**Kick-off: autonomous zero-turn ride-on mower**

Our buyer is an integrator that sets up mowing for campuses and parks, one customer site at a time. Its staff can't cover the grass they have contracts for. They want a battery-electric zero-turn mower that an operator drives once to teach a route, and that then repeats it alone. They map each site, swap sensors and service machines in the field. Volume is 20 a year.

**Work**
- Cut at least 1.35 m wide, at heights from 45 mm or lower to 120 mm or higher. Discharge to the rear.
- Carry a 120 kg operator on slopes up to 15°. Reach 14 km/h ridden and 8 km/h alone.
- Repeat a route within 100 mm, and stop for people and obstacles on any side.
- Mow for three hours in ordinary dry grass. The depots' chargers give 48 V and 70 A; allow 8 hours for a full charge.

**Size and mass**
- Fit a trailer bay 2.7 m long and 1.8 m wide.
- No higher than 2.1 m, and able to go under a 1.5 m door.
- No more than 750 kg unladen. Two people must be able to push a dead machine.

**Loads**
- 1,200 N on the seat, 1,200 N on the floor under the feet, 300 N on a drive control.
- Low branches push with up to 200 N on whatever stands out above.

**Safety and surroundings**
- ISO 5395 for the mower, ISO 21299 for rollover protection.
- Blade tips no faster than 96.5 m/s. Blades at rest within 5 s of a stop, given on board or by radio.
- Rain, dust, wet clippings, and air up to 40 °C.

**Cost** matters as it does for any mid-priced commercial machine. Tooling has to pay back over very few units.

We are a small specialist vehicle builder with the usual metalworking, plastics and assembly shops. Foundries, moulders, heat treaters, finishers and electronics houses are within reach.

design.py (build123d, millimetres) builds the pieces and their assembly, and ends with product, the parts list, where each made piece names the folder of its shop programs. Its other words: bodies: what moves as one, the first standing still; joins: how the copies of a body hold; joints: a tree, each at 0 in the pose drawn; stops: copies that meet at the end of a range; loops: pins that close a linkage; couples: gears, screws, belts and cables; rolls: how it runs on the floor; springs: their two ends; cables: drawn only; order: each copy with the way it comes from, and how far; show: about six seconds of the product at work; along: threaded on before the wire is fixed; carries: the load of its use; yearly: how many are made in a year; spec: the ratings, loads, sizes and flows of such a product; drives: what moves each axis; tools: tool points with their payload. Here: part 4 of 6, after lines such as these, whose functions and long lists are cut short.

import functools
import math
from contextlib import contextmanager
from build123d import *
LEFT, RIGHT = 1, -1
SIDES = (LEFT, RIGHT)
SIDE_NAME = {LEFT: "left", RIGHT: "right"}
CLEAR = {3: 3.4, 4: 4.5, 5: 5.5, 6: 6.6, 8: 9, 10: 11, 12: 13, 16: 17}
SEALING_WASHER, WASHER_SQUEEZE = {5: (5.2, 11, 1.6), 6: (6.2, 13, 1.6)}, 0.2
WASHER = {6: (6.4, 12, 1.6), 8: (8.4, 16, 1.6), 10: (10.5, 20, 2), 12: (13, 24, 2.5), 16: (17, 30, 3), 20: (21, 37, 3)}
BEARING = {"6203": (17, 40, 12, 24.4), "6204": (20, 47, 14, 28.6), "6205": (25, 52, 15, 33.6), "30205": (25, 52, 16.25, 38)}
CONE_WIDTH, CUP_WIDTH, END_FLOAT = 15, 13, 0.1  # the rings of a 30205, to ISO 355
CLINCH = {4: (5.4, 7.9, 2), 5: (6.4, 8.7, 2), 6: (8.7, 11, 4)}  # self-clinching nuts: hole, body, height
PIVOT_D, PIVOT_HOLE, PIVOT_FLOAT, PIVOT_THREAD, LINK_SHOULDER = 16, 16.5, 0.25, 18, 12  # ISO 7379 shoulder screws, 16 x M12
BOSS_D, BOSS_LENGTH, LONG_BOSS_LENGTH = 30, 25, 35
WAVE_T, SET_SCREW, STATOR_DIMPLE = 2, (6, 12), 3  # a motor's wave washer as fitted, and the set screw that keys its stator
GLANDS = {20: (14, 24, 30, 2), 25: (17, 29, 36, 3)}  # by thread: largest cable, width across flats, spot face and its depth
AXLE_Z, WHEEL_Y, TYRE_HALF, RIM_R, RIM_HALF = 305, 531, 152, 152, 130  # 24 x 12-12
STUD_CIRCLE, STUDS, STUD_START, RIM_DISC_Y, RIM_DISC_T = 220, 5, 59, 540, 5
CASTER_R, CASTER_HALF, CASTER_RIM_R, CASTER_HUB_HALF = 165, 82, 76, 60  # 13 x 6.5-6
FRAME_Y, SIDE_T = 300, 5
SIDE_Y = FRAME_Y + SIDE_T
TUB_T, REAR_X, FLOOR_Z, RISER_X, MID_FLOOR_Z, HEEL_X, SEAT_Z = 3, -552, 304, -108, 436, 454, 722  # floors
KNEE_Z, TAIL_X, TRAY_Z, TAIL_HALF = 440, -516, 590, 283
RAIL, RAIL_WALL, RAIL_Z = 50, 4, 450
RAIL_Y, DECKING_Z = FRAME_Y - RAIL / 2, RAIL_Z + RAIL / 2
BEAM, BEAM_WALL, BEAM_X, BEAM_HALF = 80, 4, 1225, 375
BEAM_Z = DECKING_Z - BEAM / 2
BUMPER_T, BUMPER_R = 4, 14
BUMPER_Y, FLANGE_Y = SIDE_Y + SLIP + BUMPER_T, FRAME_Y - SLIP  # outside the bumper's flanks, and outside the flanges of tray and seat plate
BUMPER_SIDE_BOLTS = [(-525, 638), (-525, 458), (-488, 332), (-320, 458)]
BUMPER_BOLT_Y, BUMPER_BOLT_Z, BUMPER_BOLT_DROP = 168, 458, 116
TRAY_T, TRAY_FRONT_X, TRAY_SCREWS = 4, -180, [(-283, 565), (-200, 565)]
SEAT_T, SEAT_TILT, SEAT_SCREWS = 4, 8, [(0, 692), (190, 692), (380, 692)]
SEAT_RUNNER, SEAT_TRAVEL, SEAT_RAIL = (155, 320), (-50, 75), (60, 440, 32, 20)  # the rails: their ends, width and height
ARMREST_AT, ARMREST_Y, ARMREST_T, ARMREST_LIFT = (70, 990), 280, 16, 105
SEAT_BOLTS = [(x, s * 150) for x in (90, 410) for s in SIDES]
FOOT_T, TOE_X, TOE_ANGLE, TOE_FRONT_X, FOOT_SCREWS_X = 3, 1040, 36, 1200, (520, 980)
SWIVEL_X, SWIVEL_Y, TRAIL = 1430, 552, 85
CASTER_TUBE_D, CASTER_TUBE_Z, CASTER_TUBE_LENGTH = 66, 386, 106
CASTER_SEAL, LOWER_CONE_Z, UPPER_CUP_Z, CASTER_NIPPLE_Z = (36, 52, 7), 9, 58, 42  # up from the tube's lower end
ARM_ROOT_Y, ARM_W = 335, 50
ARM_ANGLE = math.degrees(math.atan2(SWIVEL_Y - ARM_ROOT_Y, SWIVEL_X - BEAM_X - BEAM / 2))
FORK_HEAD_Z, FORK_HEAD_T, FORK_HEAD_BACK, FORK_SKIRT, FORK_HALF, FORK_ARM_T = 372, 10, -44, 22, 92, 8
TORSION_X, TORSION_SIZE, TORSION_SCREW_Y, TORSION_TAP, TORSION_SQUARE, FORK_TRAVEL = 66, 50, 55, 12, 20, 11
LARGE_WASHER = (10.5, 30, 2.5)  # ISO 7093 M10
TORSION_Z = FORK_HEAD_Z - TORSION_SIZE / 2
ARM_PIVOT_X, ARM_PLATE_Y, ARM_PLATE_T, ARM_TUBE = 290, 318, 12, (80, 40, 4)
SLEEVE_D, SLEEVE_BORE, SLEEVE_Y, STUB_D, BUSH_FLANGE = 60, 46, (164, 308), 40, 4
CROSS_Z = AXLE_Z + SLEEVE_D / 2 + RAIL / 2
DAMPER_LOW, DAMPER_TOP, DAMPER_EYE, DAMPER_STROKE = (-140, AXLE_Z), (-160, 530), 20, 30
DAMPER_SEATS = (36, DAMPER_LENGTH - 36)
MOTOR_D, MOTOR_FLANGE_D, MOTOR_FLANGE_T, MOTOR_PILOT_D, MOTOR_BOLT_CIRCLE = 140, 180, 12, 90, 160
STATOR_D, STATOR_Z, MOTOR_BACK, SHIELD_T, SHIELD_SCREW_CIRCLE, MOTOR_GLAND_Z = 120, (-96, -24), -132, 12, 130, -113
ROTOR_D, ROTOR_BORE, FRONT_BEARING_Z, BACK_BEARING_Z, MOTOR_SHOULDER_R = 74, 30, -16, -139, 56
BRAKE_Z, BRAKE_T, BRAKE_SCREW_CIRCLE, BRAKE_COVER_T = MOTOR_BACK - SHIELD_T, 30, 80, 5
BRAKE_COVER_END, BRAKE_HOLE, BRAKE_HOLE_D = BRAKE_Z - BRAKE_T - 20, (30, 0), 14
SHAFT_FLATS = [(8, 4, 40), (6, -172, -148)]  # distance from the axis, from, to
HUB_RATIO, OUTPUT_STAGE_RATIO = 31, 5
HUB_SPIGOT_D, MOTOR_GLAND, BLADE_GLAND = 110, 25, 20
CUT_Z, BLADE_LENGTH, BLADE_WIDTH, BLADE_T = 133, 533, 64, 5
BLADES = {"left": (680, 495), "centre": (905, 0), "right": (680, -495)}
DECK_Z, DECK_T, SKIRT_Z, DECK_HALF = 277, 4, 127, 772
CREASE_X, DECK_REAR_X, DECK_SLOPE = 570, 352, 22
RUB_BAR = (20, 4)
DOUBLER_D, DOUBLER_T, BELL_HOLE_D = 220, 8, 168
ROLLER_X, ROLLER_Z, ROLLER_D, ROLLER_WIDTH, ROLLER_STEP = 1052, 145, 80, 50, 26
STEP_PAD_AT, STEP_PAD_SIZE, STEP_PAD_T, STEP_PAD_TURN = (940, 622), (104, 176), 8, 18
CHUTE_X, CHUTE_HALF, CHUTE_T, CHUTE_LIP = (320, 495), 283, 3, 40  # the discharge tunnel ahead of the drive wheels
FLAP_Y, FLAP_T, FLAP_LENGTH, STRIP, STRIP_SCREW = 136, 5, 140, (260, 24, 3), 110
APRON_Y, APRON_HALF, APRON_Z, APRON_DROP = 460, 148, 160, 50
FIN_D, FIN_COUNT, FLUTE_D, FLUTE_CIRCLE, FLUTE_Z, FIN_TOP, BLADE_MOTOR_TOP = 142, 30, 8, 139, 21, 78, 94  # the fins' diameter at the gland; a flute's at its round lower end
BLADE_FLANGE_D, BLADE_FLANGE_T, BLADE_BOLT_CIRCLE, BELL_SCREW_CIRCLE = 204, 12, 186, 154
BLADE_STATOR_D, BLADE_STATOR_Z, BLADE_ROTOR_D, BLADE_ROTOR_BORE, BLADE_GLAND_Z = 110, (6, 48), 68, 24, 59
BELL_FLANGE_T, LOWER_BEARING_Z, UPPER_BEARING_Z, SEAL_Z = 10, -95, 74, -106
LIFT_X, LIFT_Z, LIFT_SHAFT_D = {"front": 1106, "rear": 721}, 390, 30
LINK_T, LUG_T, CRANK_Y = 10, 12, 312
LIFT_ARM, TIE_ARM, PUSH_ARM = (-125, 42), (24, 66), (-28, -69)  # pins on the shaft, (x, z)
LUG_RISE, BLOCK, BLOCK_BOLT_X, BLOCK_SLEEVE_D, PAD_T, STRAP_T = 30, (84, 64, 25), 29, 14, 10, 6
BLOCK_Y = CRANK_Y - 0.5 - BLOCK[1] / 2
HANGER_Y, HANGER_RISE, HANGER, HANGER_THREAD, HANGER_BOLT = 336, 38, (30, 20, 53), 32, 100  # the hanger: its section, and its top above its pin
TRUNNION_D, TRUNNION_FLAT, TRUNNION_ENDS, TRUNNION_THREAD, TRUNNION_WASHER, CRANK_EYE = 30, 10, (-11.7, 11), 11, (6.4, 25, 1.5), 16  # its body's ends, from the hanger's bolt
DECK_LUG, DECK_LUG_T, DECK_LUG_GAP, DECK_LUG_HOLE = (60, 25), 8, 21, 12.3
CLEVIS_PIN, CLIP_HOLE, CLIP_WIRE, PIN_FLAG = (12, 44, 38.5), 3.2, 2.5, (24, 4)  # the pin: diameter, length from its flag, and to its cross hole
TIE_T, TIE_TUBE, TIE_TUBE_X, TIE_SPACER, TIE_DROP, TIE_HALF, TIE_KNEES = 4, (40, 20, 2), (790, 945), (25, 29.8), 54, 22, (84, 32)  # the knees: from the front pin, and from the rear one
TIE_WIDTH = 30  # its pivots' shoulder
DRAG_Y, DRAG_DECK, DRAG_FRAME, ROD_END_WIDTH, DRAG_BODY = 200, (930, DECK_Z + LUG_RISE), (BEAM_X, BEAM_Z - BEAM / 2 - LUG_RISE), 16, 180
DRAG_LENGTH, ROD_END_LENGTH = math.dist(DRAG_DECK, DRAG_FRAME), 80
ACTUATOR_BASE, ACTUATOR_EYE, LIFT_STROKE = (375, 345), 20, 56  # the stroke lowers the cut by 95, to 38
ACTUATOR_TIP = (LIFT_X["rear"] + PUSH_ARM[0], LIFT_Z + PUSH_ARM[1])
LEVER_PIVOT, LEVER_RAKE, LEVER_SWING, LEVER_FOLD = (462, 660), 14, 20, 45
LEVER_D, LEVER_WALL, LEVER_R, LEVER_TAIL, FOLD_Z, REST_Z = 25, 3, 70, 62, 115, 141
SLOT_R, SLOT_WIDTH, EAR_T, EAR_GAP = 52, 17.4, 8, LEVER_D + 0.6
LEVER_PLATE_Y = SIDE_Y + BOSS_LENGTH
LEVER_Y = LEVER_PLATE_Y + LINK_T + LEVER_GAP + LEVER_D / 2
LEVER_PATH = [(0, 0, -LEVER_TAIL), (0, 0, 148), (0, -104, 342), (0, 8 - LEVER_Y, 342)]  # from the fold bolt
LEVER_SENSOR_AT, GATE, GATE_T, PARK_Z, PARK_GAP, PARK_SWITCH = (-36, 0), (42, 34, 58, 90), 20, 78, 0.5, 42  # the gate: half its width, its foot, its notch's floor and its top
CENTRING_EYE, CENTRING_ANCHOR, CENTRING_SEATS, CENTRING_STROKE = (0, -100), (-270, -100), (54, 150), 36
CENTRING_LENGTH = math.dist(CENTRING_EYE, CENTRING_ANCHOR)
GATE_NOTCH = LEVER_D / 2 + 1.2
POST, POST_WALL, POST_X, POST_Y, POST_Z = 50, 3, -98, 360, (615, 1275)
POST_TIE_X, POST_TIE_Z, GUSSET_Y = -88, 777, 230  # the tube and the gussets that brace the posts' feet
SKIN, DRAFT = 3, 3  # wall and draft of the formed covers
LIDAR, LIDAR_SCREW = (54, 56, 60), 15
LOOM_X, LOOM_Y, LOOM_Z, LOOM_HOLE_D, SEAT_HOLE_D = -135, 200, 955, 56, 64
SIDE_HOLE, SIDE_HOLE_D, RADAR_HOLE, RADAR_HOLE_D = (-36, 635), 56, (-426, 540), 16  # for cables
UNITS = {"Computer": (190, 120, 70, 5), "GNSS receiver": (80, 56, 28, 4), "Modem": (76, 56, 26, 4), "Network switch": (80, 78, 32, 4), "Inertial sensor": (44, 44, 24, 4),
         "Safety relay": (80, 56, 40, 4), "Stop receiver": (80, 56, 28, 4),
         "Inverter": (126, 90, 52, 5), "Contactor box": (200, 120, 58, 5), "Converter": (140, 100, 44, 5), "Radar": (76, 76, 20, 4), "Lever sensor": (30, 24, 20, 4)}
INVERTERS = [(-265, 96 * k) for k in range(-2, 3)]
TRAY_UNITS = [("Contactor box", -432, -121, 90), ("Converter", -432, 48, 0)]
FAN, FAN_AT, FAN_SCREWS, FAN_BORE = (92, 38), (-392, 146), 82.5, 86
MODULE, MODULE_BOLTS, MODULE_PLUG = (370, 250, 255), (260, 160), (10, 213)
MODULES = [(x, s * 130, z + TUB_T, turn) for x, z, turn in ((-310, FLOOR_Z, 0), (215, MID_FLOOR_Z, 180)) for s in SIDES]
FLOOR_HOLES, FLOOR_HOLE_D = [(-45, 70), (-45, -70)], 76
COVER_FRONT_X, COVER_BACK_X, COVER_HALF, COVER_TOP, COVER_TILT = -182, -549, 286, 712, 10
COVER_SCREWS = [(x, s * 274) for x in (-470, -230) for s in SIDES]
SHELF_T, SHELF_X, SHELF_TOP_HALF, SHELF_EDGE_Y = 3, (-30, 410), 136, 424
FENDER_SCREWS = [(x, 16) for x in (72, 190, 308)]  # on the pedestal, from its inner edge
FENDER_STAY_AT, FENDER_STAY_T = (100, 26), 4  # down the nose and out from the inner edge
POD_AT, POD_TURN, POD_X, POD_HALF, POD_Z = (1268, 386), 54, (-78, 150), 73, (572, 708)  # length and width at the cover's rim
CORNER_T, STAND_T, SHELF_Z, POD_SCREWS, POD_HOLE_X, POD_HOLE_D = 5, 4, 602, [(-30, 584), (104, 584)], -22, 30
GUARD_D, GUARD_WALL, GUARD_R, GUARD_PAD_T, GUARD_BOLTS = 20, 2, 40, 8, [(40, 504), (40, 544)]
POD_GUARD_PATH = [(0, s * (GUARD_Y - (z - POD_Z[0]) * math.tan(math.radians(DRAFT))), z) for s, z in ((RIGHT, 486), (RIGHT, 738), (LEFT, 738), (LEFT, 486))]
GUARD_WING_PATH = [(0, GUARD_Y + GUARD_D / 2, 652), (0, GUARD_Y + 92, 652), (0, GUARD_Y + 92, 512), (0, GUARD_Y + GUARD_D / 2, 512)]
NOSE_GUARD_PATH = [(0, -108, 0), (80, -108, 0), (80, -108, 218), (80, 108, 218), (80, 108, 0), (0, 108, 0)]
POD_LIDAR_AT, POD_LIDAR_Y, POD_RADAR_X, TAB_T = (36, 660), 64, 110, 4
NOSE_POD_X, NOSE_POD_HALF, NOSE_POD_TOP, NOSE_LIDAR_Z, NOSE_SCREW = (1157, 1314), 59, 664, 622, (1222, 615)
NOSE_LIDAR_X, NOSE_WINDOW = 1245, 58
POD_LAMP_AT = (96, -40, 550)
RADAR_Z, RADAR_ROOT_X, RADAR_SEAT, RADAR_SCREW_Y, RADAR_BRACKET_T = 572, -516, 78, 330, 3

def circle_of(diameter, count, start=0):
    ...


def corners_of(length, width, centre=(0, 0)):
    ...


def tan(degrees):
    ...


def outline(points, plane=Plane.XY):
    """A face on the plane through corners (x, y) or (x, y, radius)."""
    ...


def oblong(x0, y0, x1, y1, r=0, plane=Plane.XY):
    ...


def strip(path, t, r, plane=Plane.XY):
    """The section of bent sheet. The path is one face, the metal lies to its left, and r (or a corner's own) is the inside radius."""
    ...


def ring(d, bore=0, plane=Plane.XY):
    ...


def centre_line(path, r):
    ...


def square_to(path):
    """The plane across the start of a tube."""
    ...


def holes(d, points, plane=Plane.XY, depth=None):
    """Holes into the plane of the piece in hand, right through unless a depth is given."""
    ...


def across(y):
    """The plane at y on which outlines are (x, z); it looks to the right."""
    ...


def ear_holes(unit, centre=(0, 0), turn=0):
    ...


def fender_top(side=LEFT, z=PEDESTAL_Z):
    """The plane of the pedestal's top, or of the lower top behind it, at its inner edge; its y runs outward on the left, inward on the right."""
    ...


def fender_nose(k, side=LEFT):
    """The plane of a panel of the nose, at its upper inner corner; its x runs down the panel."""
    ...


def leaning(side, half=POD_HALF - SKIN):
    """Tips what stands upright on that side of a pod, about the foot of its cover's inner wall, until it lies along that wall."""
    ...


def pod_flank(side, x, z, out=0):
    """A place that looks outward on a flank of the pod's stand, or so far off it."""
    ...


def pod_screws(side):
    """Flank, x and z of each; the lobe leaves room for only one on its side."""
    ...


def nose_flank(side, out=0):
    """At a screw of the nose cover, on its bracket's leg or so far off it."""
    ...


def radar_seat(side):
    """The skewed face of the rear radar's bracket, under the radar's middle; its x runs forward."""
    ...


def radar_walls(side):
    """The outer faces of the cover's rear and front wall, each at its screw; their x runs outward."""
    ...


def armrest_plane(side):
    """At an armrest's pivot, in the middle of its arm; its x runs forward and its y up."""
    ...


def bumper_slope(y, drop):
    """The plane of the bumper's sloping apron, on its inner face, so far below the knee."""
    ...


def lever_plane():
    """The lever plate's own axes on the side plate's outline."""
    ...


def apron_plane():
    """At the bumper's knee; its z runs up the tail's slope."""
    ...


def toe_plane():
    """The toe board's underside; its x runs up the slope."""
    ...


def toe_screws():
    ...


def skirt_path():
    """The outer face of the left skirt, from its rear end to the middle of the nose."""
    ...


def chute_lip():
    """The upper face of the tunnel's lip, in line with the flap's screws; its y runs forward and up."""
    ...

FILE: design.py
# ---------------------------------------------------------------- sensor pods

def make_pod_stand():
    """In the pod's axes, x outward; its flanks lean as the cover's walls do."""
    foot = DECKING_Z + CORNER_T
    edge = foot + STAND_T * math.sin(math.radians(DRAFT))
    low, high = (POD_HALF - SKIN - (z - POD_Z[0]) * tan(DRAFT) for z in (edge, SHELF_Z))
    with BuildPart() as part:
        extrude(strip([(low, edge), (high, SHELF_Z), (-high, SHELF_Z), (-low, edge)], STAND_T, 5, Plane.YZ.offset(-50)), 180)
        for s in SIDES:
            face = leaning(s) * across(s * (POD_HALF - SKIN)).location
            extrude([face * outline([(66, foot - 1), (80, foot + 14), (118, POD_Z[0] - 8), (134, POD_Z[0]), (134, foot - 1)]),
                     face * outline([(-38, foot - 1), (-38, foot + 40), (-51, POD_Z[0]), (-51, foot - 1)])], 2 * STAND_T, both=True, mode=Mode.SUBTRACT)
            for d, points in ((CLEAR[8], GUARD_BOLTS), (CLINCH[6][0], POD_SCREWS)):
                for at in points:
                    holes(d, [(0, 0)], Plane(pod_flank(s, *at)), STAND_T + 1)
        holes(POD_HOLE_D, [(POD_HOLE_X, 0)])  # for the cables
    return part.part


def make_lidar_tab():
    with BuildPart() as part:
        extrude(outline([(-27, SHELF_Z - POD_LIDAR_AT[1]), (27, SHELF_Z - POD_LIDAR_AT[1]), (27, 14, 8), (-27, 14, 8)]), TAB_T)
        holes(CLEAR[4], [(s * LIDAR_SCREW, 0) for s in SIDES])
    return part.part


def make_radar_tab():
    with BuildPart() as part:
        extrude(outline([(-56, -48), (56, -48), (56, 16, 8), (-56, 16, 8)]), TAB_T)
        holes(4, ear_holes("Radar"))
    return part.part


def make_lamp_tab():
    with BuildPart() as part:
        extrude(outline([(-15, -15, 12), (15, -15, 12), (15, SHELF_Z - STAND_T - POD_LAMP_AT[2]), (-15, SHELF_Z - STAND_T - POD_LAMP_AT[2])]), TAB_T)
        Hole(CLEAR[8] / 2)
    return part.part


def guard(path):
    with BuildPart() as part:
        sweep(ring(GUARD_D, GUARD_D - 2 * GUARD_WALL, square_to(path)), centre_line(path, GUARD_R))
    return part.part


def make_pod_guard():
    return guard(POD_GUARD_PATH)


def make_guard_wing():
    return guard(GUARD_WING_PATH)


def make_nose_guard():
    return guard(NOSE_GUARD_PATH)


def make_guard_pad():
    with BuildPart() as part:
        extrude(oblong(-14, 488, 54, 560, 8), GUARD_PAD_T)
        holes(CLEAR[8], GUARD_BOLTS)
    return part.part


def make_nose_bracket():
    """Its legs lean as the cover's walls do."""
    half, root = NOSE_POD_HALF - SKIN, TOE_FRONT_X + FOOT_T
    with BuildPart() as part:
        extrude(leaning(LEFT, half) * strip([(NOSE_LIDAR_X, -10), (NOSE_LIDAR_X, half), (root, half)], 3, 4, Plane.XY.offset(540)), 100)
        split(bisect_by=Plane.XZ, keep=Keep.BOTTOM)
        mirror(about=Plane.XZ)
        holes(CLEAR[4], [(s * LIDAR_SCREW, NOSE_LIDAR_Z) for s in SIDES], Plane.YZ)
        for s in SIDES:
            holes(CLINCH[5][0], [(0, 0)], Plane(nose_flank(s)), 4)
    return part.part


# ---------------------------------------------------------------- where the copies go, in the order of assembly

UP, DOWN, AHEAD, BEHIND = Vector(0, 0, 1), Vector(0, 0, -1), Vector(1, 0, 0), Vector(-1, 0, 0)
PLACES, BODIES, JOINS, ORDER, JOINTS, LOOPS, STOPS, COUPLES, SPRINGS, DRIVES, WHEELS, CABLES = {}, {"frame": []}, [], [], [], [], [], [], [], [], [], []
benches, carriers = [ORDER], ["frame"]


def outward(side):
    return Vector(0, side, 0)


def facing(point, way):
    """A place whose z points that way."""
    return Plane(point, x_dir=(0, 1, 0) if abs(Vector(way).X) > 0.9 else (1, 0, 0), z_dir=way).location


def flank(side, x, y, z):
    return facing((x, side * y, z), outward(side))


def upright(side, y, t, x=0, z=0):
    """For a plate drawn as (x, z) that reaches from y outward by t."""
    return Plane((x, side * y + max(side, 0) * t, z), x_dir=(1, 0, 0), z_dir=(0, -1, 0)).location


def between(start, end, y):
    """For a link from start to end, both (x, z), along its own z."""
    return Plane((start[0], y, start[1]), x_dir=(start[1] - end[1], 0, end[0] - start[0]), z_dir=(end[0] - start[0], 0, end[1] - start[1])).location


def turned_over(place, depth=0):
    return place * Pos(0, 0, -depth) * Rot(180, 0, 0)


def axis_of(place):
    return Plane(place).z_dir


def numbers(vector):
    return [round(v, 4) for v in vector]


def copy_of(piece, place, body=None):
    PLACES.setdefault(piece, []).append(place)
    name = f"{piece}-{len(PLACES[piece])}"
    BODIES.setdefault(body or carriers[-1], []).append(name)
    return name


def step(names, way, travel, **how):
    benches[-1].append({"put": list(names), **({} if "path" in how else {"from": numbers(way), "travel": travel}), **how})


def join(name, **joins):
    for kind, others in joins.items():
        JOINS.extend([name, other, kind] for other in ([others] if isinstance(others, str) else others))


def put(piece, place=Location(), way=None, travel=150, body=None, **joins):
    """One copy, brought in from that way (along its own z, if none is given) and joined to others."""
    name = copy_of(piece, place, body)
    step([name], way or axis_of(place), travel)
    join(name, **joins)
    return name


def put_unit(parts, place, way=None, travel=150):
    """The parts of one bought unit, each on its body."""
    names = [copy_of(piece, place, body) for piece, body in parts.items()]
    step(names, way or axis_of(place), travel)
    return names


def put_bearing(number, place, way, outer_body, inner_body, outer=None, inner=None, travel=60):
    rings = put_unit({f"Bearing {number} outer": outer_body, f"Bearing {number} inner": inner_body}, place, way, travel)
    for name, seat in zip(rings, (outer, inner)):
        join(name, press=seat or [])
    return rings


@contextmanager
def group(name, way=None, travel=None, **how):
    """What is built aside, and then put in as one."""
    benches.append([])
    yield
    steps = benches.pop()
    benches[-1].append({"group": name, "steps": steps})
    step([f"@{name}"], way, travel, **how)


@contextmanager
def on(body):
    carriers.append(body)
    yield
    carriers.pop()


def screws(kind, d, length, places, grip=None, body=None):
    """Screws of one size; with a grip, each takes a lock nut, and without one, thread locker."""
    names = [put(f"{kind} M{d}x{length}", place, travel=length + 2, body=body) for place in places]
    for place in places if grip else []:
        put(f"Lock nut M{d}", turned_over(place, grip), travel=length - grip + 2, body=body)
    return names


def clinch_nuts(d, sheet, t, places):
    """Pressed into the far side of a sheet, whose near face lies at the places."""
    for place in places:
        put(f"Clinch nut M{d}", turned_over(place, t), travel=6, press=sheet)


def cover_screws(places, travel=14):
    """M6 screws that bear on plastic, each with its washer."""
    for place in places:
        put("Washer M6", place, travel=travel)
    screws("Button screw", 6, 14, [place * Pos(0, 0, WASHER[6][2]) for place in places])


def sealed_screws(d, length, places):
    """For a sensor's cover: rubber washers keep the rain out, and take up the formed wall's thickness."""
    for place in places:
        put(f"Sealing washer M{d}", place, travel=14)
    screws("Button screw", d, length, [place * Pos(0, 0, SEALING_WASHER[d][2] - WASHER_SQUEEZE) for place in places])


def pivot(length, place, body=None):
    """A shoulder screw whose shoulder seats at that place."""
    return put(f"Shoulder screw 16x{length}", place * Pos(0, 0, length + PIVOT_FLOAT), travel=length + PIVOT_THREAD + 18, body=body)


def link_pivot(place):
    """For a link that lies at that place; its shim is chosen to leave it just free."""
    put("Shim washer", place * Pos(0, 0, LINK_T + PIVOT_FLOAT), travel=20)
    return pivot(LINK_SHOULDER, place)


def spots(place, points, z=0):
    return [place * Pos(*p, z) for p in points]


def hinge(name, parent, body, at, axis, **more):
    JOINTS.append({"name": name, "type": "hinge", "on": parent, "moves": body, "at": numbers(at), "axis": numbers(axis), **more})


def slide(name, parent, body, at, axis, travel, **more):
    JOINTS.append({"name": name, "type": "slide", "on": parent, "moves": body, "at": numbers(at), "axis": numbers(axis), "range": travel, **more})


def pin(first, second, at):
    LOOPS.append({"between": [first, second], "at": numbers(at), "axis": [0, 1, 0]})


def fit_unit(unit, place):
    name = put(unit, place, travel=100)
    d = UNITS[unit][3]
    screws("Button screw", d, 2 * d, spots(place, ear_holes(unit), 3))
    return name


def pod_place(side):
    return Pos(POD_AT[0], side * POD_AT[1], 0) * Rot(0, 0, side * POD_TURN)


def lever_place(side, y, t):
    return upright(side, y, t, *LEVER_PIVOT) * Rot(0, 0, -LEVER_RAKE)


def on_lever(side, point, y):
    """A place that looks outward at a point of the lever plate's outline."""
    x, z, _ = lever_plane().from_local_coords(point)
    return flank(side, x, y, z)


def weld_frame():
    """MIG welded in a jig, then powder coated."""
    tub = put("Tub")
    plates = {s: put("Side plate", upright(s, FRAME_Y, SIDE_T), outward(s), weld=tub) for s in SIDES}
    for s in SIDES:
        put("Damper pad", upright(s, FRAME_Y - SIDE_T, SIDE_T, *DAMPER_TOP), UP, 350, weld=plates[s])
    rails = {s: put("Rail", Pos(HEEL_X, s * RAIL_Y, RAIL_Z), AHEAD, 300, weld=[plates[s], tub]) for s in SIDES}
    beam = put("Front beam", Pos(BEAM_X, 0, BEAM_Z), AHEAD, weld=rails.values())
    cross = put("Cross member", Pos(ARM_PIVOT_X, 0, CROSS_Z), DOWN, weld=plates.values())
    put("Actuator lug", upright(RIGHT, 0, LUG_T, *ACTUATOR_BASE), AHEAD, 60, weld=cross)
    for s in SIDES:
        put("Gusset", Plane((POST_X - s * SIDE_T / 2, 0, 0), x_dir=outward(s), z_dir=AHEAD * s).location, UP, 400, weld=[plates[s], tub])
    put("Cross member", Pos(POST_TIE_X, 0, POST_TIE_Z), weld=plates.values())
    for s in SIDES:
        swivel, pod = Pos(SWIVEL_X, s * SWIVEL_Y, 0), pod_place(s)
        put("Beam cap", flank(s, BEAM_X, BEAM_HALF, BEAM_Z), weld=beam)
        arm = put("Caster arm", swivel * Pos(0, 0, BEAM_Z) * Rot(0, 0, s * ARM_ANGLE) * Rot(90 - 90 * s, 0, 0), AHEAD, weld=beam)
        put("Caster tube", swivel * Pos(0, 0, CASTER_TUBE_Z), weld=arm)
        corner = put("Corner plate", facing((BEAM_X, s * ARM_ROOT_Y, DECKING_Z + max(-s, 0) * CORNER_T), UP * s), UP, weld=[beam, arm])
        with group(f"{SIDE_NAME[s]} pod stand", UP, 250):
            stand = put("Pod stand", pod)
            clinch_nuts(6, stand, STAND_T, [pod * pod_flank(*screw) for screw in pod_screws(s)])
            for place in [pod * pod_flank(k, *at) for at in GUARD_BOLTS for k in SIDES]:
                put("Weld nut M8", turned_over(place, STAND_T), travel=10, weld=stand)
            put("Lidar tab", pod * upright(s, POD_LIDAR_Y - LIDAR[2] - TAB_T, TAB_T, *POD_LIDAR_AT), UP, weld=stand)
            put("Radar tab", pod * facing((POD_RADAR_X, 0, SHELF_Z + 48), AHEAD), UP, weld=stand)
            put("Lamp tab", pod * facing((POD_LAMP_AT[0] - TAB_T, s * POD_LAMP_AT[1], POD_LAMP_AT[2]), AHEAD), DOWN, weld=stand)
        join(stand, weld=corner)
        put("Pivot sleeve", flank(s, ARM_PIVOT_X, SLEEVE_Y[0], AXLE_Z), travel=220, weld=[plates[s], cross])
        damper = flank(s, DAMPER_TOP[0], SIDE_Y, DAMPER_TOP[1])
        for place in (damper, on_lever(s, (0, 0), SIDE_Y), on_lever(s, (0, -SLOT_R), SIDE_Y)):
            put("Boss", place, weld=plates[s])
        put("Long boss", on_lever(s, CENTRING_ANCHOR, SIDE_Y), weld=plates[s])
        put("Gate", lever_place(s, SIDE_Y, GATE_T), outward(s), weld=plates[s])
        put("Post spacer", Pos(POST_X, s * SIDE_Y, 0) * Rot(0, 0, 90 - 90 * s), outward(s), weld=plates[s])
        put("Lug", upright(s, DRAG_Y - LUG_T, LUG_T, *DRAG_FRAME) * Rot(0, 0, 180), DOWN, weld=beam)
        for x in LIFT_X.values():
            put("Block pad", Pos(x, s * BLOCK_Y, LIFT_Z + BLOCK[2]), DOWN, weld=rails[s])
        with group(f"{SIDE_NAME[s]} fender stay", outward(s), 150):
            at = fender_nose(2, s).location * Pos(FENDER_STAY_AT[0], 0, -SKIN - FENDER_STAY_T) * Rot(0, 0, 90 - 90 * s)
            stay = put("Fender stay", at)
            clinch_nuts(6, stay, FENDER_STAY_T, [at * Pos(0, FENDER_STAY_AT[1], FENDER_STAY_T)])
        join(stay, weld=plates[s])
    put("Nose guard", Pos(BEAM_X + BEAM / 2, 0, BEAM_Z), AHEAD, weld=beam)
    with group("toe bracket", UP, 100):
        bracket = put("Toe bracket")
        clinch_nuts(6, bracket, FOOT_T, spots(toe_plane().location, toe_screws()))
    join(bracket, weld=rails.values())
    for s in SIDES:
        for x in FOOT_SCREWS_X:
            put("Rivet nut M6", Pos(x, s * RAIL_Y, DECKING_Z), travel=20, crimp=rails[s])


def fit_power():
    with group("bumper", BEHIND, 300):
        bumper = put("Bumper")
        put("Bumper apron", apron_plane().location, DOWN, weld=bumper)
        for s in SIDES:
            rear, front = (wall.offset(-SKIN).location for wall in radar_walls(s))
            with group(f"{SIDE_NAME[s]} cover tab", outward(s), 60):
                tab = put("Cover tab", rear)
                clinch_nuts(5, tab, RADAR_BRACKET_T, [rear])
            join(tab, weld=bumper)
            with group(f"{SIDE_NAME[s]} radar bracket", outward(s), 150):
                bracket = put("Radar bracket", Pos(0, 0, RADAR_Z) * Rot(90 - 90 * s, 0, 0))
                clinch_nuts(4, bracket, RADAR_BRACKET_T, spots(radar_seat(s).location, ear_holes("Radar")))
                clinch_nuts(5, bracket, RADAR_BRACKET_T, [front])
            join(bracket, weld=bumper)
    for s in SIDES:
        screws("Bolt", 8, 20, [flank(s, x, BUMPER_Y, z) for x, z in BUMPER_SIDE_BOLTS], BUMPER_Y - FRAME_Y)
        screws("Bolt", 8, 20, [facing((REAR_X - BUMPER_T, s * BUMPER_BOLT_Y, BUMPER_BOLT_Z), BEHIND), bumper_slope(s * BUMPER_BOLT_Y, BUMPER_BOLT_DROP).offset(BUMPER_T).location], BUMPER_T + TUB_T)
        put("Side grommet", flank(s, SIDE_HOLE[0], FRAME_Y, SIDE_HOLE[1]), travel=20)
        put("Radar bush", turned_over(flank(s, RADAR_HOLE[0], FRAME_Y, RADAR_HOLE[1])), travel=20, press=[f"Side plate-{SIDES.index(s) + 1}", bumper])
    for x, y in FLOOR_HOLES:
        put("Floor grommet", Pos(x, y, MID_FLOOR_Z), travel=20)
    for x, y, z, turn in MODULES:
        put("Battery module", Pos(x, y, z) * Rot(0, 0, turn), travel=520)
        screws("Bolt", 8, 16, spots(turned_over(Pos(x, y, z), TUB_T), corners_of(*MODULE_BOLTS)))
    with group("inverter tray", UP, 300):
        tray = put("Tray", Pos(0, 0, TRAY_Z))
        fan = Pos(*FAN_AT, TRAY_Z)
        clinch_nuts(4, tray, TRAY_T, spots(fan, corners_of(FAN_SCREWS, FAN_SCREWS)))
        clinch_nuts(6, tray, TRAY_T, [*[flank(s, x, FLANGE_Y, z) for x, z in TRAY_SCREWS for s in SIDES], *spots(Location(), COVER_SCREWS, TRAY_Z)])
        clinch_nuts(5, tray, TRAY_T, [Pos(*p, TRAY_Z) for unit, x, y, turn in TRAY_UNITS for p in ear_holes(unit, (x, y), turn)])
        put("Air pan", Pos(0, 0, TRAY_Z - TRAY_T), DOWN, weld=tray)
        for at in INVERTERS:  # bedded on thermal paste
            put("Heat sink", Pos(*at, TRAY_Z - TRAY_T), AHEAD, 170)
            put("Inverter", Pos(*at, TRAY_Z), travel=100)
            screws("Button screw", 5, 16, spots(Pos(*at, TRAY_Z), ear_holes("Inverter"), 3))
        for unit, x, y, turn in TRAY_UNITS:
            fit_unit(unit, Pos(x, y, TRAY_Z) * Rot(0, 0, turn))
        put("Fan", fan)
        put("Fan duct", fan * Pos(0, 0, FAN[1]))
        screws("Cap screw", 4, 50, spots(fan, corners_of(FAN_SCREWS, FAN_SCREWS), FAN[1] + 3))
    screws("Button screw", 6, 14, [flank(s, x, SIDE_Y, z) for x, z in TRAY_SCREWS for s in SIDES])


def key_stator(motor, d, span):
    """The set screw takes the torque when the hot housing loosens its grip."""
    screws("Set screw", *SET_SCREW, [motor * facing((d / 2 - STATOR_DIMPLE + SET_SCREW[1], 0, sum(span) / 2), AHEAD)])

def fit_traction_motor(side, arm, rotor):
    """Its joint faces, like those of the blade motors, close on liquid gasket."""
    at, way = flank(side, 0, ARM_PLATE_Y, AXLE_Z), -outward(side)
    brake, back = at * Pos(0, 0, BRAKE_Z), turned_over(at, BRAKE_T - BRAKE_Z)
    with group(f"{SIDE_NAME[side]} traction motor", way, 60):
        housing = put("Motor housing", at)
        stator_ = put("Traction stator", at * Pos(0, 0, STATOR_Z[0]), way, press=housing)
        key_stator(at, STATOR_D, STATOR_Z)
        with group(f"{SIDE_NAME[side]} rotor", way, 200), on(rotor):
            shaft = put("Motor shaft", at)
            magnets = put("Traction rotor", at * Pos(0, 0, STATOR_Z[0]), way, press=shaft)
            put_bearing("6205", at * Pos(0, 0, FRONT_BEARING_Z), -way, arm, rotor, housing, shaft)
            put_bearing("6204", at * Pos(0, 0, BACK_BEARING_Z), way, arm, rotor, None, shaft)
            put("Encoder magnet", turned_over(at, -SHAFT_FLATS[1][1]), glue=shaft)
        put("Wave washer", at * Pos(0, 0, BACK_BEARING_Z - WAVE_T), way, 60)
        put("End shield", at, way)
        put_unit({"Brake body": arm, "Brake disc": rotor}, brake, way)
        screws("Cap screw", 5, 40, spots(back, circle_of(BRAKE_SCREW_CIRCLE, 3)))
        put("Encoder", back)
        screws("Cap screw", 3, 8, spots(back, circle_of(44, 2, 90), 3))
        cover = put("Brake cover", at, way)
        put("Brake bush", turned_over(at * Pos(*BRAKE_HOLE, BRAKE_COVER_END)), travel=20, press=cover)
        screws("Cap screw", 5, 30, spots(turned_over(brake, BRAKE_COVER_T), circle_of(SHIELD_SCREW_CIRCLE, 4, 45)))
        put("Cable gland M25", at * facing((MOTOR_D / 2 - GLANDS[MOTOR_GLAND][3], 0, MOTOR_GLAND_Z), AHEAD), travel=20)
    screws("Cap screw", 10, 40, spots(turned_over(at, MOTOR_FLANGE_T), circle_of(MOTOR_BOLT_CIRCLE, 6)))
    return stator_, magnets


def fit_wheel_drive(side):
    name, way = SIDE_NAME[side], outward(side)
    arm, wheel, rotor, carrier, freewheel, damper, rod = (f"{name} {part}" for part in ("trailing arm", "wheel", "rotor", "planet carrier", "freewheel dial", "damper", "damper rod"))
    face, axle = ARM_PLATE_Y + ARM_PLATE_T, Vector(0, side * WHEEL_Y, AXLE_Z)
    sleeve = f"Pivot sleeve-{SIDES.index(side) + 1}"
    put("Arm bush", flank(side, ARM_PIVOT_X, SLEEVE_Y[1], AXLE_Z), travel=40, press=sleeve)
    put("Arm bush", turned_over(flank(side, ARM_PIVOT_X, SLEEVE_Y[0], AXLE_Z)), travel=40, press=sleeve)
    put("Grease nipple", facing((ARM_PIVOT_X - SLEEVE_D / 2, side * sum(SLEEVE_Y) / 2, AXLE_Z), BEHIND), travel=10)
    with group(arm, way, 280), on(arm):
        plate = put("Arm plate", flank(side, 0, ARM_PLATE_Y, AXLE_Z))
        tube = put("Arm tube", flank(side, 0, face + ARM_TUBE[1] / 2, AXLE_Z), weld=plate)
        put("Stub shaft", flank(side, ARM_PIVOT_X, face, AXLE_Z), -way, weld=tube)
        _, hub, carried, sun, dial = put_unit({"Hub spindle": arm, "Hub housing": wheel, "Hub carrier": carrier, "Hub sun": rotor, "Hub disconnect": freewheel}, flank(side, 0, face, AXLE_Z))
        motor = fit_traction_motor(side, arm, rotor)
    end = turned_over(flank(side, ARM_PIVOT_X, SLEEVE_Y[0] - BUSH_FLANGE - 0.2, AXLE_Z))
    put("End washer", end, travel=20, body=arm)
    screws("Bolt", 12, 25, [end * Pos(0, 0, SIDE_T)], body=arm)
    strut = between(DAMPER_LOW, DAMPER_TOP, side * (face + DAMPER_EYE / 2))
    parts = [copy_of("Damper body", strut, damper), copy_of("Damper rod", strut, rod), copy_of("Damper spring", strut * Pos(0, 0, DAMPER_SEATS[0]), rod)]
    step(parts, way, 100)
    low, top = flank(side, DAMPER_LOW[0], face, DAMPER_LOW[1]), flank(side, DAMPER_TOP[0], face, DAMPER_TOP[1])
    pivot(DAMPER_EYE, top)
    pivot(DAMPER_EYE, low, arm)
    hinge(arm, "frame", arm, (ARM_PIVOT_X, side * sum(SLEEVE_Y) / 2, AXLE_Z), (0, 1, 0))
    hinge(damper, "frame", damper, (top * Pos(0, 0, DAMPER_EYE / 2)).position, (0, 1, 0))
    slide(f"{name} suspension", damper, rod, (strut * Pos(0, 0, 138)).position, axis_of(strut), [-DAMPER_STROKE, DAMPER_STROKE])
    STOPS.extend({"joint": f"{name} suspension", "at": s * DAMPER_STROKE, "between": parts[:2]} for s in SIDES)
    pin(rod, arm, strut.position)
    SPRINGS.append({"copy": parts[2], "from": [rod, numbers((strut * Pos(0, 0, DAMPER_SEATS[0])).position)], "to": [damper, numbers((strut * Pos(0, 0, DAMPER_SEATS[1])).position)]})
    hinge(wheel, arm, wheel, axle, (0, 1, 0))
    hinge(rotor, arm, rotor, (0, side * (ARM_PLATE_Y - 60), AXLE_Z), (0, 1, 0))
    hinge(carrier, arm, carrier, axle, (0, 1, 0))
    hinge(freewheel, wheel, freewheel, (0, side * (face + 247), AXLE_Z), (0, 1, 0), holds_by=[dial, hub])
    COUPLES.append({"follows": rotor, "drive": wheel, "ratio": -HUB_RATIO, "between": [sun, hub], "unit": True})
    COUPLES.append({"follows": carrier, "drive": wheel, "ratio": -OUTPUT_STAGE_RATIO, "between": [carried, hub], "unit": True})
    DRIVES.append({"joint": wheel, "by": list(motor), "rated": 385, "peak": 740, "speed": 840, "brake": True})


def fit_rear_wheel(side):
    wheel, at = f"{SIDE_NAME[side]} wheel", flank(side, 0, WHEEL_Y, AXLE_Z)
    tyre, _ = put_unit({"Tyre": wheel, "Rim": wheel}, at, travel=250)
    for place in spots(at, circle_of(STUD_CIRCLE, STUDS, STUD_START), RIM_DISC_Y + RIM_DISC_T - WHEEL_Y):
        put("Lock nut M12", place, travel=25, body=wheel)
    WHEELS.append([wheel, tyre])


def fit_caster(side):
    name, at = SIDE_NAME[side], Pos(SWIVEL_X, side * SWIVEL_Y, 0)
    swivel, fork, wheel = f"{name} swivel", f"{name} fork", f"{name} caster wheel"
    tube, width = f"Caster tube-{SIDES.index(side) + 1}", BEARING["30205"][2]
    head_top, lower, top = FORK_HEAD_Z + FORK_HEAD_T, CASTER_TUBE_Z + LOWER_CONE_Z, CASTER_TUBE_Z + UPPER_CUP_Z + width + END_FLOAT
    put_bearing("30205", at * Pos(0, 0, lower), DOWN, "frame", swivel, tube)
    put("Caster seal", at * Pos(0, 0, lower - 1 - CASTER_SEAL[2]), DOWN, 20, press=tube)
    put("Cone spacer", at * Pos(0, 0, lower + CONE_WIDTH), travel=120, body=swivel)
    cone = turned_over(at * Pos(0, 0, top))
    rings = [copy_of("Bearing 30205 outer", cone * Pos(0, 0, END_FLOAT)), copy_of("Bearing 30205 inner", cone, swivel)]
    step(rings, UP, 60)
    join(rings[0], press=tube)
    put("Grease nipple", at * facing((CASTER_TUBE_D / 2, 0, CASTER_TUBE_Z + CASTER_NIPPLE_Z), AHEAD), travel=10)
    with group(f"{name} caster", DOWN, 130), on(fork):
        with on(swivel):
            head = put("Fork head", at * Pos(0, 0, FORK_HEAD_Z))
            put("Stem", at * Pos(0, 0, head_top), weld=head)
            put("Fork skirt", at * Pos(0, 0, FORK_HEAD_Z), DOWN, weld=head)
            torsion = put_unit({"Torsion housing": swivel, "Torsion bar": fork}, at * upright(RIGHT, 0, 0, TORSION_X, TORSION_Z), DOWN)
            screws("Bolt", 10, 20, [at * Pos(TORSION_X, s * TORSION_SCREW_Y, head_top) for s in SIDES])
        for s in SIDES:
            put("Fork arm", at * upright(s, FORK_HALF, FORK_ARM_T, TORSION_X, TORSION_Z), outward(s))
            end = at * flank(s, TORSION_X, FORK_HALF + FORK_ARM_T, TORSION_Z)
            put("Large washer", end, travel=10)
            screws("Bolt", 10, 20, [end * Pos(0, 0, LARGE_WASHER[2])])
        hub = at * flank(LEFT, -TRAIL, 0, CASTER_R)
        with group(wheel, DOWN, 250):
            tyre, rim = put_unit({"Caster tyre": wheel, "Caster rim": wheel}, hub)
            put("Hub spacer", hub * Pos(0, 0, BEARING["6203"][2] - CASTER_HUB_HALF))
            for s in SIDES:
                put_bearing("6203", at * flank(s, -TRAIL, CASTER_HUB_HALF - BEARING["6203"][2], CASTER_R), outward(s), wheel, fork, rim)
                put("Axle spacer", at * flank(s, -TRAIL, CASTER_HUB_HALF, CASTER_R))
        screws("Bolt", 12, 220, [at * flank(-side, -TRAIL, FORK_HALF + FORK_ARM_T, CASTER_R)], 2 * (FORK_HALF + FORK_ARM_T))
    put("Washer M20", at * Pos(0, 0, top), travel=50, body=swivel)
    put("Lock nut M20", at * Pos(0, 0, top + WASHER[20][2]), travel=50, body=swivel)
    put("Caster cap", at * Pos(0, 0, CASTER_TUBE_Z + CASTER_TUBE_LENGTH), travel=30, press=tube)
    hinge(swivel, "frame", swivel, (SWIVEL_X, side * SWIVEL_Y, BEAM_Z), UP)
    hinge(fork, swivel, fork, (SWIVEL_X + TORSION_X, side * SWIVEL_Y, TORSION_Z), (0, 1, 0), range=[0, FORK_TRAVEL], holds_by=torsion)
    STOPS.extend({"joint": fork, "at": at, "between": torsion} for at in (0, FORK_TRAVEL))
    hinge(wheel, fork, wheel, hub.position, (0, 1, 0))
    WHEELS.append([wheel, tyre])


def shaft_pin(end, arm):
    return LIFT_X[end] + arm[0], LIFT_Z + arm[1]


def fit_lift():
    for end, x in LIFT_X.items():
        body = f"{end} lift shaft"
        for s in SIDES:
            put("Bearing half", upright(s, BLOCK_Y, 0, x, LIFT_Z), DOWN)
        with group(body, DOWN, 150), on(body):
            shaft = put("Lift shaft", upright(LEFT, CRANK_Y, LUG_T, x, LIFT_Z))
            if end == "rear":
                put("Push lever", upright(RIGHT, 0, LUG_T, x, LIFT_Z), travel=350, weld=shaft)
            for s in SIDES:
                crank = put("Bell crank", upright(s, CRANK_Y, LUG_T, x, LIFT_Z), outward(s), weld=shaft)
                put("Boss", flank(s, x + TIE_ARM[0], CRANK_Y + LUG_T, LIFT_Z + TIE_ARM[1]), weld=crank)
            for s in SIDES:
                with on(f"{SIDE_NAME[s]} {end} hanger"):
                    at = Plane((x + LIFT_ARM[0], s * HANGER_Y, LIFT_Z + LIFT_ARM[1]), x_dir=(-s, 0, 0), z_dir=outward(s)).location
                    put("Trunnion", at, travel=30)
                    foot = turned_over(at, HANGER_Y - CRANK_Y + 0.3)
                    put("Trunnion washer", foot, travel=10)
                    screws("Button screw", 6, 10, [foot * Pos(0, 0, TRUNNION_WASHER[2])])
        for s in SIDES:
            put("Bearing half", upright(s, BLOCK_Y, 0, x, LIFT_Z) * Rot(0, 0, 180), DOWN)
            under, bolts = turned_over(Pos(x, s * BLOCK_Y, LIFT_Z), BLOCK[2]), [(k * BLOCK_BOLT_X, 0) for k in SIDES]
            for place in spots(under, bolts, -2 * BLOCK[2]):
                put("Block sleeve", place, travel=60)
            put("Block strap", under, travel=20)
            screws("Bolt", 8, 65, spots(under, bolts, STRAP_T))
        hinge(body, "frame", body, (x, 0, LIFT_Z), (0, 1, 0))
    at = between(ACTUATOR_BASE, ACTUATOR_TIP, ACTUATOR_EYE / 2)
    actuator = put_unit({"Actuator body": "actuator", "Actuator rod": "actuator rod"}, at, DOWN)
    pivot(ACTUATOR_EYE, flank(LEFT, ACTUATOR_BASE[0], 0, ACTUATOR_BASE[1]))
    pivot(ACTUATOR_EYE, flank(LEFT, ACTUATOR_TIP[0], 0, ACTUATOR_TIP[1]), "rear lift shaft")
    hinge("actuator", "frame", "actuator", at.position, (0, 1, 0))
    slide("deck lift", "actuator", "actuator rod", (at * Pos(0, 0, 170)).position, axis_of(at), [0, LIFT_STROKE])
    pin("actuator rod", "rear lift shaft", (ACTUATOR_TIP[0], ACTUATOR_EYE / 2, ACTUATOR_TIP[1]))
    DRIVES.append({"joint": "deck lift", "by": actuator, "rated": 4000, "peak": 5000, "speed": 10, "brake": True})


def fit_blade_motor(name, x, y):
    body = f"{name} blade"
    at = Pos(x, y, DECK_Z + DOUBLER_T) * Rot(0, 0, 90 if name == "right" else -90)
    with group(f"{name} blade motor", UP, 200):
        bell = put("Bell", at)
        put("Shaft seal", at * Pos(0, 0, SEAL_Z), DOWN, 30, press=bell)
        _, inner = put_bearing("6205", at * Pos(0, 0, LOWER_BEARING_Z), UP, "deck", body, bell, travel=120)
        spindle = put("Spindle", at, DOWN, 220, body, press=inner)
        put("Spindle sleeve", at * Pos(0, 0, LOWER_BEARING_Z + BEARING["6205"][2]), travel=200, body=body)
        rotor = put("Blade rotor", at * Pos(0, 0, BLADE_STATOR_Z[0]), body=body, press=spindle)
        put_bearing("6204", at * Pos(0, 0, UPPER_BEARING_Z), UP, "deck", body, None, spindle)
        put("Wave washer", at * Pos(0, 0, UPPER_BEARING_Z + BEARING["6204"][2]), travel=20)
        with group(f"{name} blade stator", UP, 120):
            housing = put("Finned housing", at)
            with group(f"{name} winding", DOWN, 80):
                stator_ = put("Blade stator", at * Pos(0, 0, BLADE_STATOR_Z[0]), press=housing)
                put("Hall ring", at * Pos(0, 0, BLADE_STATOR_Z[1]), glue=stator_)
            key_stator(at, BLADE_STATOR_D, BLADE_STATOR_Z)
            put("Cable gland M20", at * facing((FIN_D / 2 - GLANDS[BLADE_GLAND][3], 0, BLADE_GLAND_Z), AHEAD), travel=20)
        screws("Cap screw", 5, 20, spots(turned_over(at, BELL_FLANGE_T), circle_of(BELL_SCREW_CIRCLE, 4)))
    screws("Bolt", 8, 20, spots(at, circle_of(BLADE_BOLT_CIRCLE, 4, 45), BLADE_FLANGE_T))
    with on(body):
        under = turned_over(Pos(x, y, CUT_Z))
        put("Blade", Pos(x, y, CUT_Z) * Rot(0, 0, 100 if name == "centre" else 10), DOWN)
        put("Blade washer", under, travel=20)
        screws("Bolt", 12, 30, [under * Pos(0, 0, 6)])
    hinge(body, "deck", body, at.position, DOWN)
    DRIVES.append({"joint": body, "by": [stator_, rotor], "rated": 9, "peak": 20, "speed": 19200})


def hanger_foot(side, end):
    return Pos(shaft_pin(end, LIFT_ARM)[0], side * HANGER_Y, DECK_Z + HANGER_RISE)


def pin_hanger(side, end):
    low, hanger = hanger_foot(side, end), f"{SIDE_NAME[side]} {end} hanger"
    put("Hanger", low, UP, 50, hanger)
    seat = low * facing((0, -side * (DECK_LUG_GAP / 2 + DECK_LUG_T), 0), -outward(side)) * Rot(0, 0, 90 * side)
    with group(f"{hanger} pin", axis_of(seat), CLEVIS_PIN[1] + 2):
        clevis = put("Clevis pin", seat)
        put("Pin flag", seat, travel=10, weld=clevis)
    put("Spring clip", seat * Pos(0, (CLIP_HOLE - CLIP_WIRE) / 2, -CLEVIS_PIN[2]), UP, 40, clamp=clevis)


def fit_hanger(side, end):
    (x, z), hanger, low = shaft_pin(end, LIFT_ARM), f"{SIDE_NAME[side]} {end} hanger", hanger_foot(side, end)
    with on(hanger):
        put("Thin nut M12", low * Pos(0, 0, HANGER[2]), outward(side), 30)
        put(f"Bolt M12x{HANGER_BOLT}", Pos(x, side * HANGER_Y, z + TRUNNION_FLAT), travel=HANGER_BOLT + 2, rests=BODIES[hanger][0])
    hinge(hanger, f"{end} lift shaft", hanger, (x, side * (CRANK_Y + LUG_T / 2), z), (0, 1, 0))
    if (side, end) == (LEFT, "rear"):
        hinge("deck", hanger, "deck", low.position, (0, 1, 0))
    else:
        pin(hanger, "deck", low.position)


def fit_tie_bar(side):
    tie, y, (x, z) = f"{SIDE_NAME[side]} tie bar", CRANK_Y + LUG_T + BOSS_LENGTH, shaft_pin("front", TIE_ARM)
    pins = {end: flank(side, shaft_pin(end, TIE_ARM)[0], y, z) for end in LIFT_X}
    with group(tie, outward(side), 50), on(tie):
        middle = y + TIE_WIDTH / 2
        inner = put("Tie bar", upright(side, middle - TIE_TUBE[1] / 2 - TIE_T, TIE_T, x, z))
        fillers = [put("Tie tube", Pos(TIE_TUBE_X[0], side * middle, z - TIE_DROP) * Rot(90, 0, 0), outward(side), weld=inner),
                   *[put("Tie spacer", place * Pos(0, 0, (TIE_WIDTH - TIE_SPACER[1]) / 2), weld=inner) for place in pins.values()]]
        put("Tie bar", upright(side, middle + TIE_TUBE[1] / 2, TIE_T, x, z), outward(side), weld=fillers)
    for end, place in pins.items():
        pivot(TIE_WIDTH, place, f"{end} lift shaft")
    hinge(tie, "rear lift shaft", tie, (pins["rear"] * Pos(0, 0, TIE_WIDTH / 2)).position, (0, 1, 0))
    pin(tie, "front lift shaft", (pins["front"] * Pos(0, 0, TIE_WIDTH / 2)).position)


def fit_deck():
    under = DECK_Z - DECK_T
    with group("deck", DOWN, 320), on("deck"):
        top = put("Deck top")
        skirts = {s: put(f"{SIDE_NAME[s].capitalize()} skirt", Location(), DOWN, weld=top) for s in SIDES}
        join(skirts[LEFT], weld=skirts[RIGHT])
        for (x, y), turn in ((BLADES["left"], 10), (BLADES["centre"], 0), (BLADES["right"], -10)):
            put("Baffle", Pos(x, y, under) * Rot(0, 0, turn), DOWN, weld=top)
        put("Chute", weld=top)
        for x, y in BLADES.values():
            put("Doubler", Pos(x, y, DECK_Z), weld=top)
        for s in SIDES:
            put("Rub bar", facing((0, 0, SKIRT_Z + RUB_BAR[0] / 2), UP * s), DOWN, weld=skirts[s])
            put("Deck corner", upright(s, skirt_path()[0][1] - DECK_T, DECK_T), BEHIND, weld=[skirts[s], top])
            put("Roller bracket", upright(s, DECK_HALF, SIDE_T, ROLLER_X, ROLLER_Z), outward(s), weld=[skirts[s], top])
            put("Lug", upright(s, DRAG_Y - LUG_T, LUG_T, *DRAG_DECK), UP, weld=top)
            for end in LIFT_X:
                for y in (HANGER_Y - DECK_LUG_GAP / 2 - DECK_LUG_T, HANGER_Y + DECK_LUG_GAP / 2):
                    put("Deck lug", upright(s, y, DECK_LUG_T, shaft_pin(end, LIFT_ARM)[0], DECK_Z + HANGER_RISE), UP, weld=top)
        for s in SIDES:
            for end in LIFT_X:
                pin_hanger(s, end)
        for name, (x, y) in BLADES.items():
            fit_blade_motor(name, x, y)
        for s in SIDES:
            roller, seat = f"{SIDE_NAME[s]} roller", turned_over(flank(s, ROLLER_X, DECK_HALF, ROLLER_Z))
            put("Roller", seat * Pos(0, 0, 0.3), DOWN, body=roller)
            pivot(ROLLER_WIDTH, seat)
            put("Thin nut M12", turned_over(seat, SIDE_T), travel=20)
            hinge(roller, "deck", roller, (seat * Pos(0, 0, ROLLER_WIDTH / 2)).position, (0, 1, 0))
            pad = Pos(STEP_PAD_AT[0], s * STEP_PAD_AT[1], DECK_Z) * Rot(0, 0, s * STEP_PAD_TURN)
            put("Step pad", pad)
            put("Washer M8", pad * Pos(0, 0, STEP_PAD_T), travel=10)
            screws("Bolt", 8, 25, [pad * Pos(0, 0, STEP_PAD_T + WASHER[8][2])], WASHER[8][2] + STEP_PAD_T + DECK_T)
            wall = Plane((DECK_REAR_X, s * APRON_Y, APRON_Z), x_dir=(0, -1, 0), z_dir=BEHIND).location
            for piece, place, t in (("Apron", wall, DECK_T), ("Flap", chute_lip().location * Pos(s * FLAP_Y, 0), CHUTE_T)):
                put(piece, place)
                put("Flap strip", place * Pos(0, 0, FLAP_T))
                screws("Bolt", 6, 20, spots(place, [(k * STRIP_SCREW, 0) for k in SIDES], FLAP_T + STRIP[2]), STRIP[2] + FLAP_T + t)
    for s in SIDES:
        name = SIDE_NAME[s]
        for end in LIFT_X:
            fit_hanger(s, end)
        fit_tie_bar(s)
        drag, y = f"{name} drag link", s * (DRAG_Y + ROD_END_WIDTH / 2)
        ends, reach = [between(DRAG_FRAME, DRAG_DECK, y), between(DRAG_DECK, DRAG_FRAME, y)], (DRAG_LENGTH - DRAG_BODY) / 2
        with group(drag, outward(s), 40), on(drag):
            put("Drag link", ends[0] * Pos(0, 0, reach))
            for k, end in enumerate(ends):
                with group(f"{drag} end {k + 1}", -axis_of(end), 30):
                    put("Rod end", end)
                    put("Thin nut M12", end * Pos(0, 0, reach - 6), travel=30)
        pivot(ROD_END_WIDTH, flank(s, DRAG_FRAME[0], DRAG_Y, DRAG_FRAME[1]))
        pivot(ROD_END_WIDTH, flank(s, DRAG_DECK[0], DRAG_Y, DRAG_DECK[1]), "deck")
        hinge(drag, "frame", drag, ends[0].position, (0, 1, 0))
        pin(drag, "deck", ends[1].position)


def fit_lidar(place, sheet):
    put_unit({"Lidar": "frame", "Lidar window": "frame"}, place, travel=40)
    screws("Button screw", 4, 10, spots(turned_over(place, sheet), [(s * LIDAR_SCREW, 0) for s in SIDES]))


def fit_stud(piece, place, sheet, nut, travel=16):
    put(piece, place, travel=60)
    put(nut, turned_over(place, sheet), travel=travel)


def fit_platform():
    lidar = facing((NOSE_LIDAR_X, 0, NOSE_LIDAR_Z), AHEAD)
    with group("footplate", UP, 300):
        plate = put("Footplate")
        with group("nose bracket", AHEAD, 150):
            bracket = put("Nose bracket")
            clinch_nuts(5, bracket, 3, [nose_flank(s) for s in SIDES])
        join(bracket, weld=plate)
        fit_lidar(lidar, 3)
        put("Nose cover")
        sealed_screws(5, 12, [nose_flank(s, SKIN) for s in SIDES])
    screws("Button screw", 6, 16, [Pos(x, s * RAIL_Y, DECKING_Z + FOOT_T) for x in FOOT_SCREWS_X for s in SIDES])
    screws("Button screw", 6, 14, spots(toe_plane().location, toe_screws(), FOOT_T))
    tilt = {"at": [COVER_FRONT_X + 4, 0, SEAT_Z - SEAT_T], "axis": [0, -1, 0], "angle": SEAT_TILT}  # the plate's tail slides under the roll bar's cross member
    with group("seat", turn=tilt, path=[[150, 0, round(150 * tan(SEAT_TILT))], [0, 0, 300]]):
        clinch_nuts(6, put("Seat plate", Pos(0, 0, SEAT_Z)), SEAT_T, [flank(s, x, FLANGE_Y, z) for x, z in SEAT_SCREWS for s in SIDES])
        rails, seat = copy_of("Seat rails", Location()), copy_of("Seat", Location(), "seat")
        armrests = {s: copy_of("Armrest", armrest_plane(s).location, f"{SIDE_NAME[s]} armrest") for s in SIDES}
        step([rails, seat, *armrests.values()], UP, 150)
        screws("Bolt", 8, 20, [turned_over(Pos(x, y, SEAT_Z), SEAT_T) for x, y in SEAT_BOLTS])
        for s in SIDES:
            put("Seat grommet", Pos(LOOM_X, s * LOOM_Y, SEAT_Z - SEAT_T), travel=20)
    slide("seat slide", "frame", "seat", (sum(SEAT_RUNNER) / 2, SEAT_BOLTS[0][1], SEAT_Z + 10), AHEAD, list(SEAT_TRAVEL), holds_by=[seat, rails])
    STOPS.extend({"joint": "seat slide", "at": end, "between": [seat, rails]} for end in SEAT_TRAVEL)
    for s in SIDES:
        armrest = f"{SIDE_NAME[s]} armrest"
        hinge(armrest, "seat", armrest, armrest_plane(s).origin, (0, -1, 0), range=[0, ARMREST_LIFT], holds_by="hand")
        STOPS.extend({"joint": armrest, "at": end, "between": [armrests[s], seat]} for end in (0, ARMREST_LIFT))
        with group(f"{SIDE_NAME[s]} fender shelf", outward(s), 150):
            shelf = put("Fender shelf", Pos(sum(SHELF_X) / 2, 0, 0) * Rot(0, 0, 90 - 90 * s))
            clinch_nuts(6, shelf, SHELF_T, spots(fender_top(s).location, [(x, s * y) for x, y in FENDER_SCREWS], -SKIN))
        screws("Button screw", 6, 16, [flank(s, x, SIDE_Y + SHELF_T, z) for x, z in SEAT_SCREWS])


def fit_lap_bar(side):
    name, way = SIDE_NAME[side], outward(side)
    lever, bar = f"{name} lever", f"{name} lap bar"
    fold = Pos(LEVER_PIVOT[0], side * LEVER_Y, LEVER_PIVOT[1]) * Rot(0, LEVER_RAKE, 0) * Pos(0, 0, FOLD_Z) * Rot(0, 0, 90 - 90 * side)
    fit_unit("Lever sensor", on_lever(side, LEVER_SENSOR_AT, SIDE_Y) * Rot(0, 0, 90 + side * LEVER_RAKE))
    cheek = lever_place(side, SIDE_Y, GATE_T) * facing((-GATE[0], PARK_Z, GATE_T / 2), BEHIND)
    put("Park switch", cheek * Pos(0, 0, GATE_NOTCH + PARK_GAP - GATE[0]), travel=40)
    put("Switch nut", cheek, travel=20)
    gap = EAR_GAP / 2
    with group(lever, way, 60), on(lever):
        plate = put("Lever plate", lever_place(side, LEVER_PLATE_Y, LINK_T))
        for x in (gap, -gap - EAR_T):
            put("Lever ear", fold * Plane((x, 0, 0), x_dir=DOWN, z_dir=AHEAD).location, way, weld=plate)
        put("Lever magnet", turned_over(on_lever(side, LEVER_SENSOR_AT, LEVER_PLATE_Y)), glue=plate)
        rest, = screws("Bolt", 10, 10, [on_lever(side, (0, REST_Z), LEVER_PLATE_Y + LINK_T)])
        with group(bar, way, 60), on(bar):
            tube = put("Lap bar", fold)
            grip = copy_of("Grip", fold)
            benches[-1].append({"put": [grip], "along": tube})
            join(grip, glue=tube)
            for end, out in ((LEVER_PATH[0], DOWN), (LEVER_PATH[-1], -outward(LEFT))):
                put("Bar plug", fold * facing(end, out), travel=20, press=tube)
        screws("Bolt", 8, 55, [fold * facing((gap + EAR_T, 0, 0), AHEAD)], 2 * (gap + EAR_T))
    link_pivot(on_lever(side, (0, 0), LEVER_PLATE_Y))
    stop = link_pivot(on_lever(side, (0, -SLOT_R), LEVER_PLATE_Y))
    case, rod, face = f"{name} centring damper", f"{name} centring rod", LEVER_PLATE_Y + LINK_T
    ends = [on_lever(side, p, face) for p in (CENTRING_ANCHOR, CENTRING_EYE)]
    strut = between(*[(p.position.X, p.position.Z) for p in ends], side * (face + DAMPER_EYE / 2))
    seats = [strut * Pos(0, 0, z) for z in CENTRING_SEATS]
    parts = [copy_of("Centring body", strut, case), copy_of("Centring rod", strut, rod), copy_of("Centring spring", seats[0], rod)]
    step(parts, way, 60)
    pivot(DAMPER_EYE, ends[0])
    pivot(DAMPER_EYE, ends[1], lever)
    hinge(case, "frame", case, strut.position, (0, 1, 0))
    JOINTS.append({"name": rod, "type": "slide", "on": case, "moves": rod, "at": numbers(seats[1].position), "axis": numbers(axis_of(strut))})
    pin(rod, lever, (strut * Pos(0, 0, CENTRING_LENGTH)).position)
    SPRINGS.append({"copy": parts[2], "from": [case, numbers(seats[0].position)], "to": [rod, numbers(seats[1].position)], "window": True})
    hinge(lever, "frame", lever, on_lever(side, (0, 0), LEVER_PLATE_Y + LINK_T / 2).position, (0, 1, 0), range=[-LEVER_SWING, LEVER_SWING])
    STOPS.extend({"joint": lever, "at": s * LEVER_SWING, "between": [plate, stop]} for s in SIDES)
    # Swung by hand; its weight keeps it shut, and past centre keeps it open
    hinge(bar, lever, bar, fold.position, -Plane(fold).x_dir, range=[0, LEVER_FOLD], holds_by="hand")
    STOPS.extend([{"joint": bar, "at": 0, "between": [tube, rest]}, {"joint": bar, "at": LEVER_FOLD, "between": [tube, plate]}])
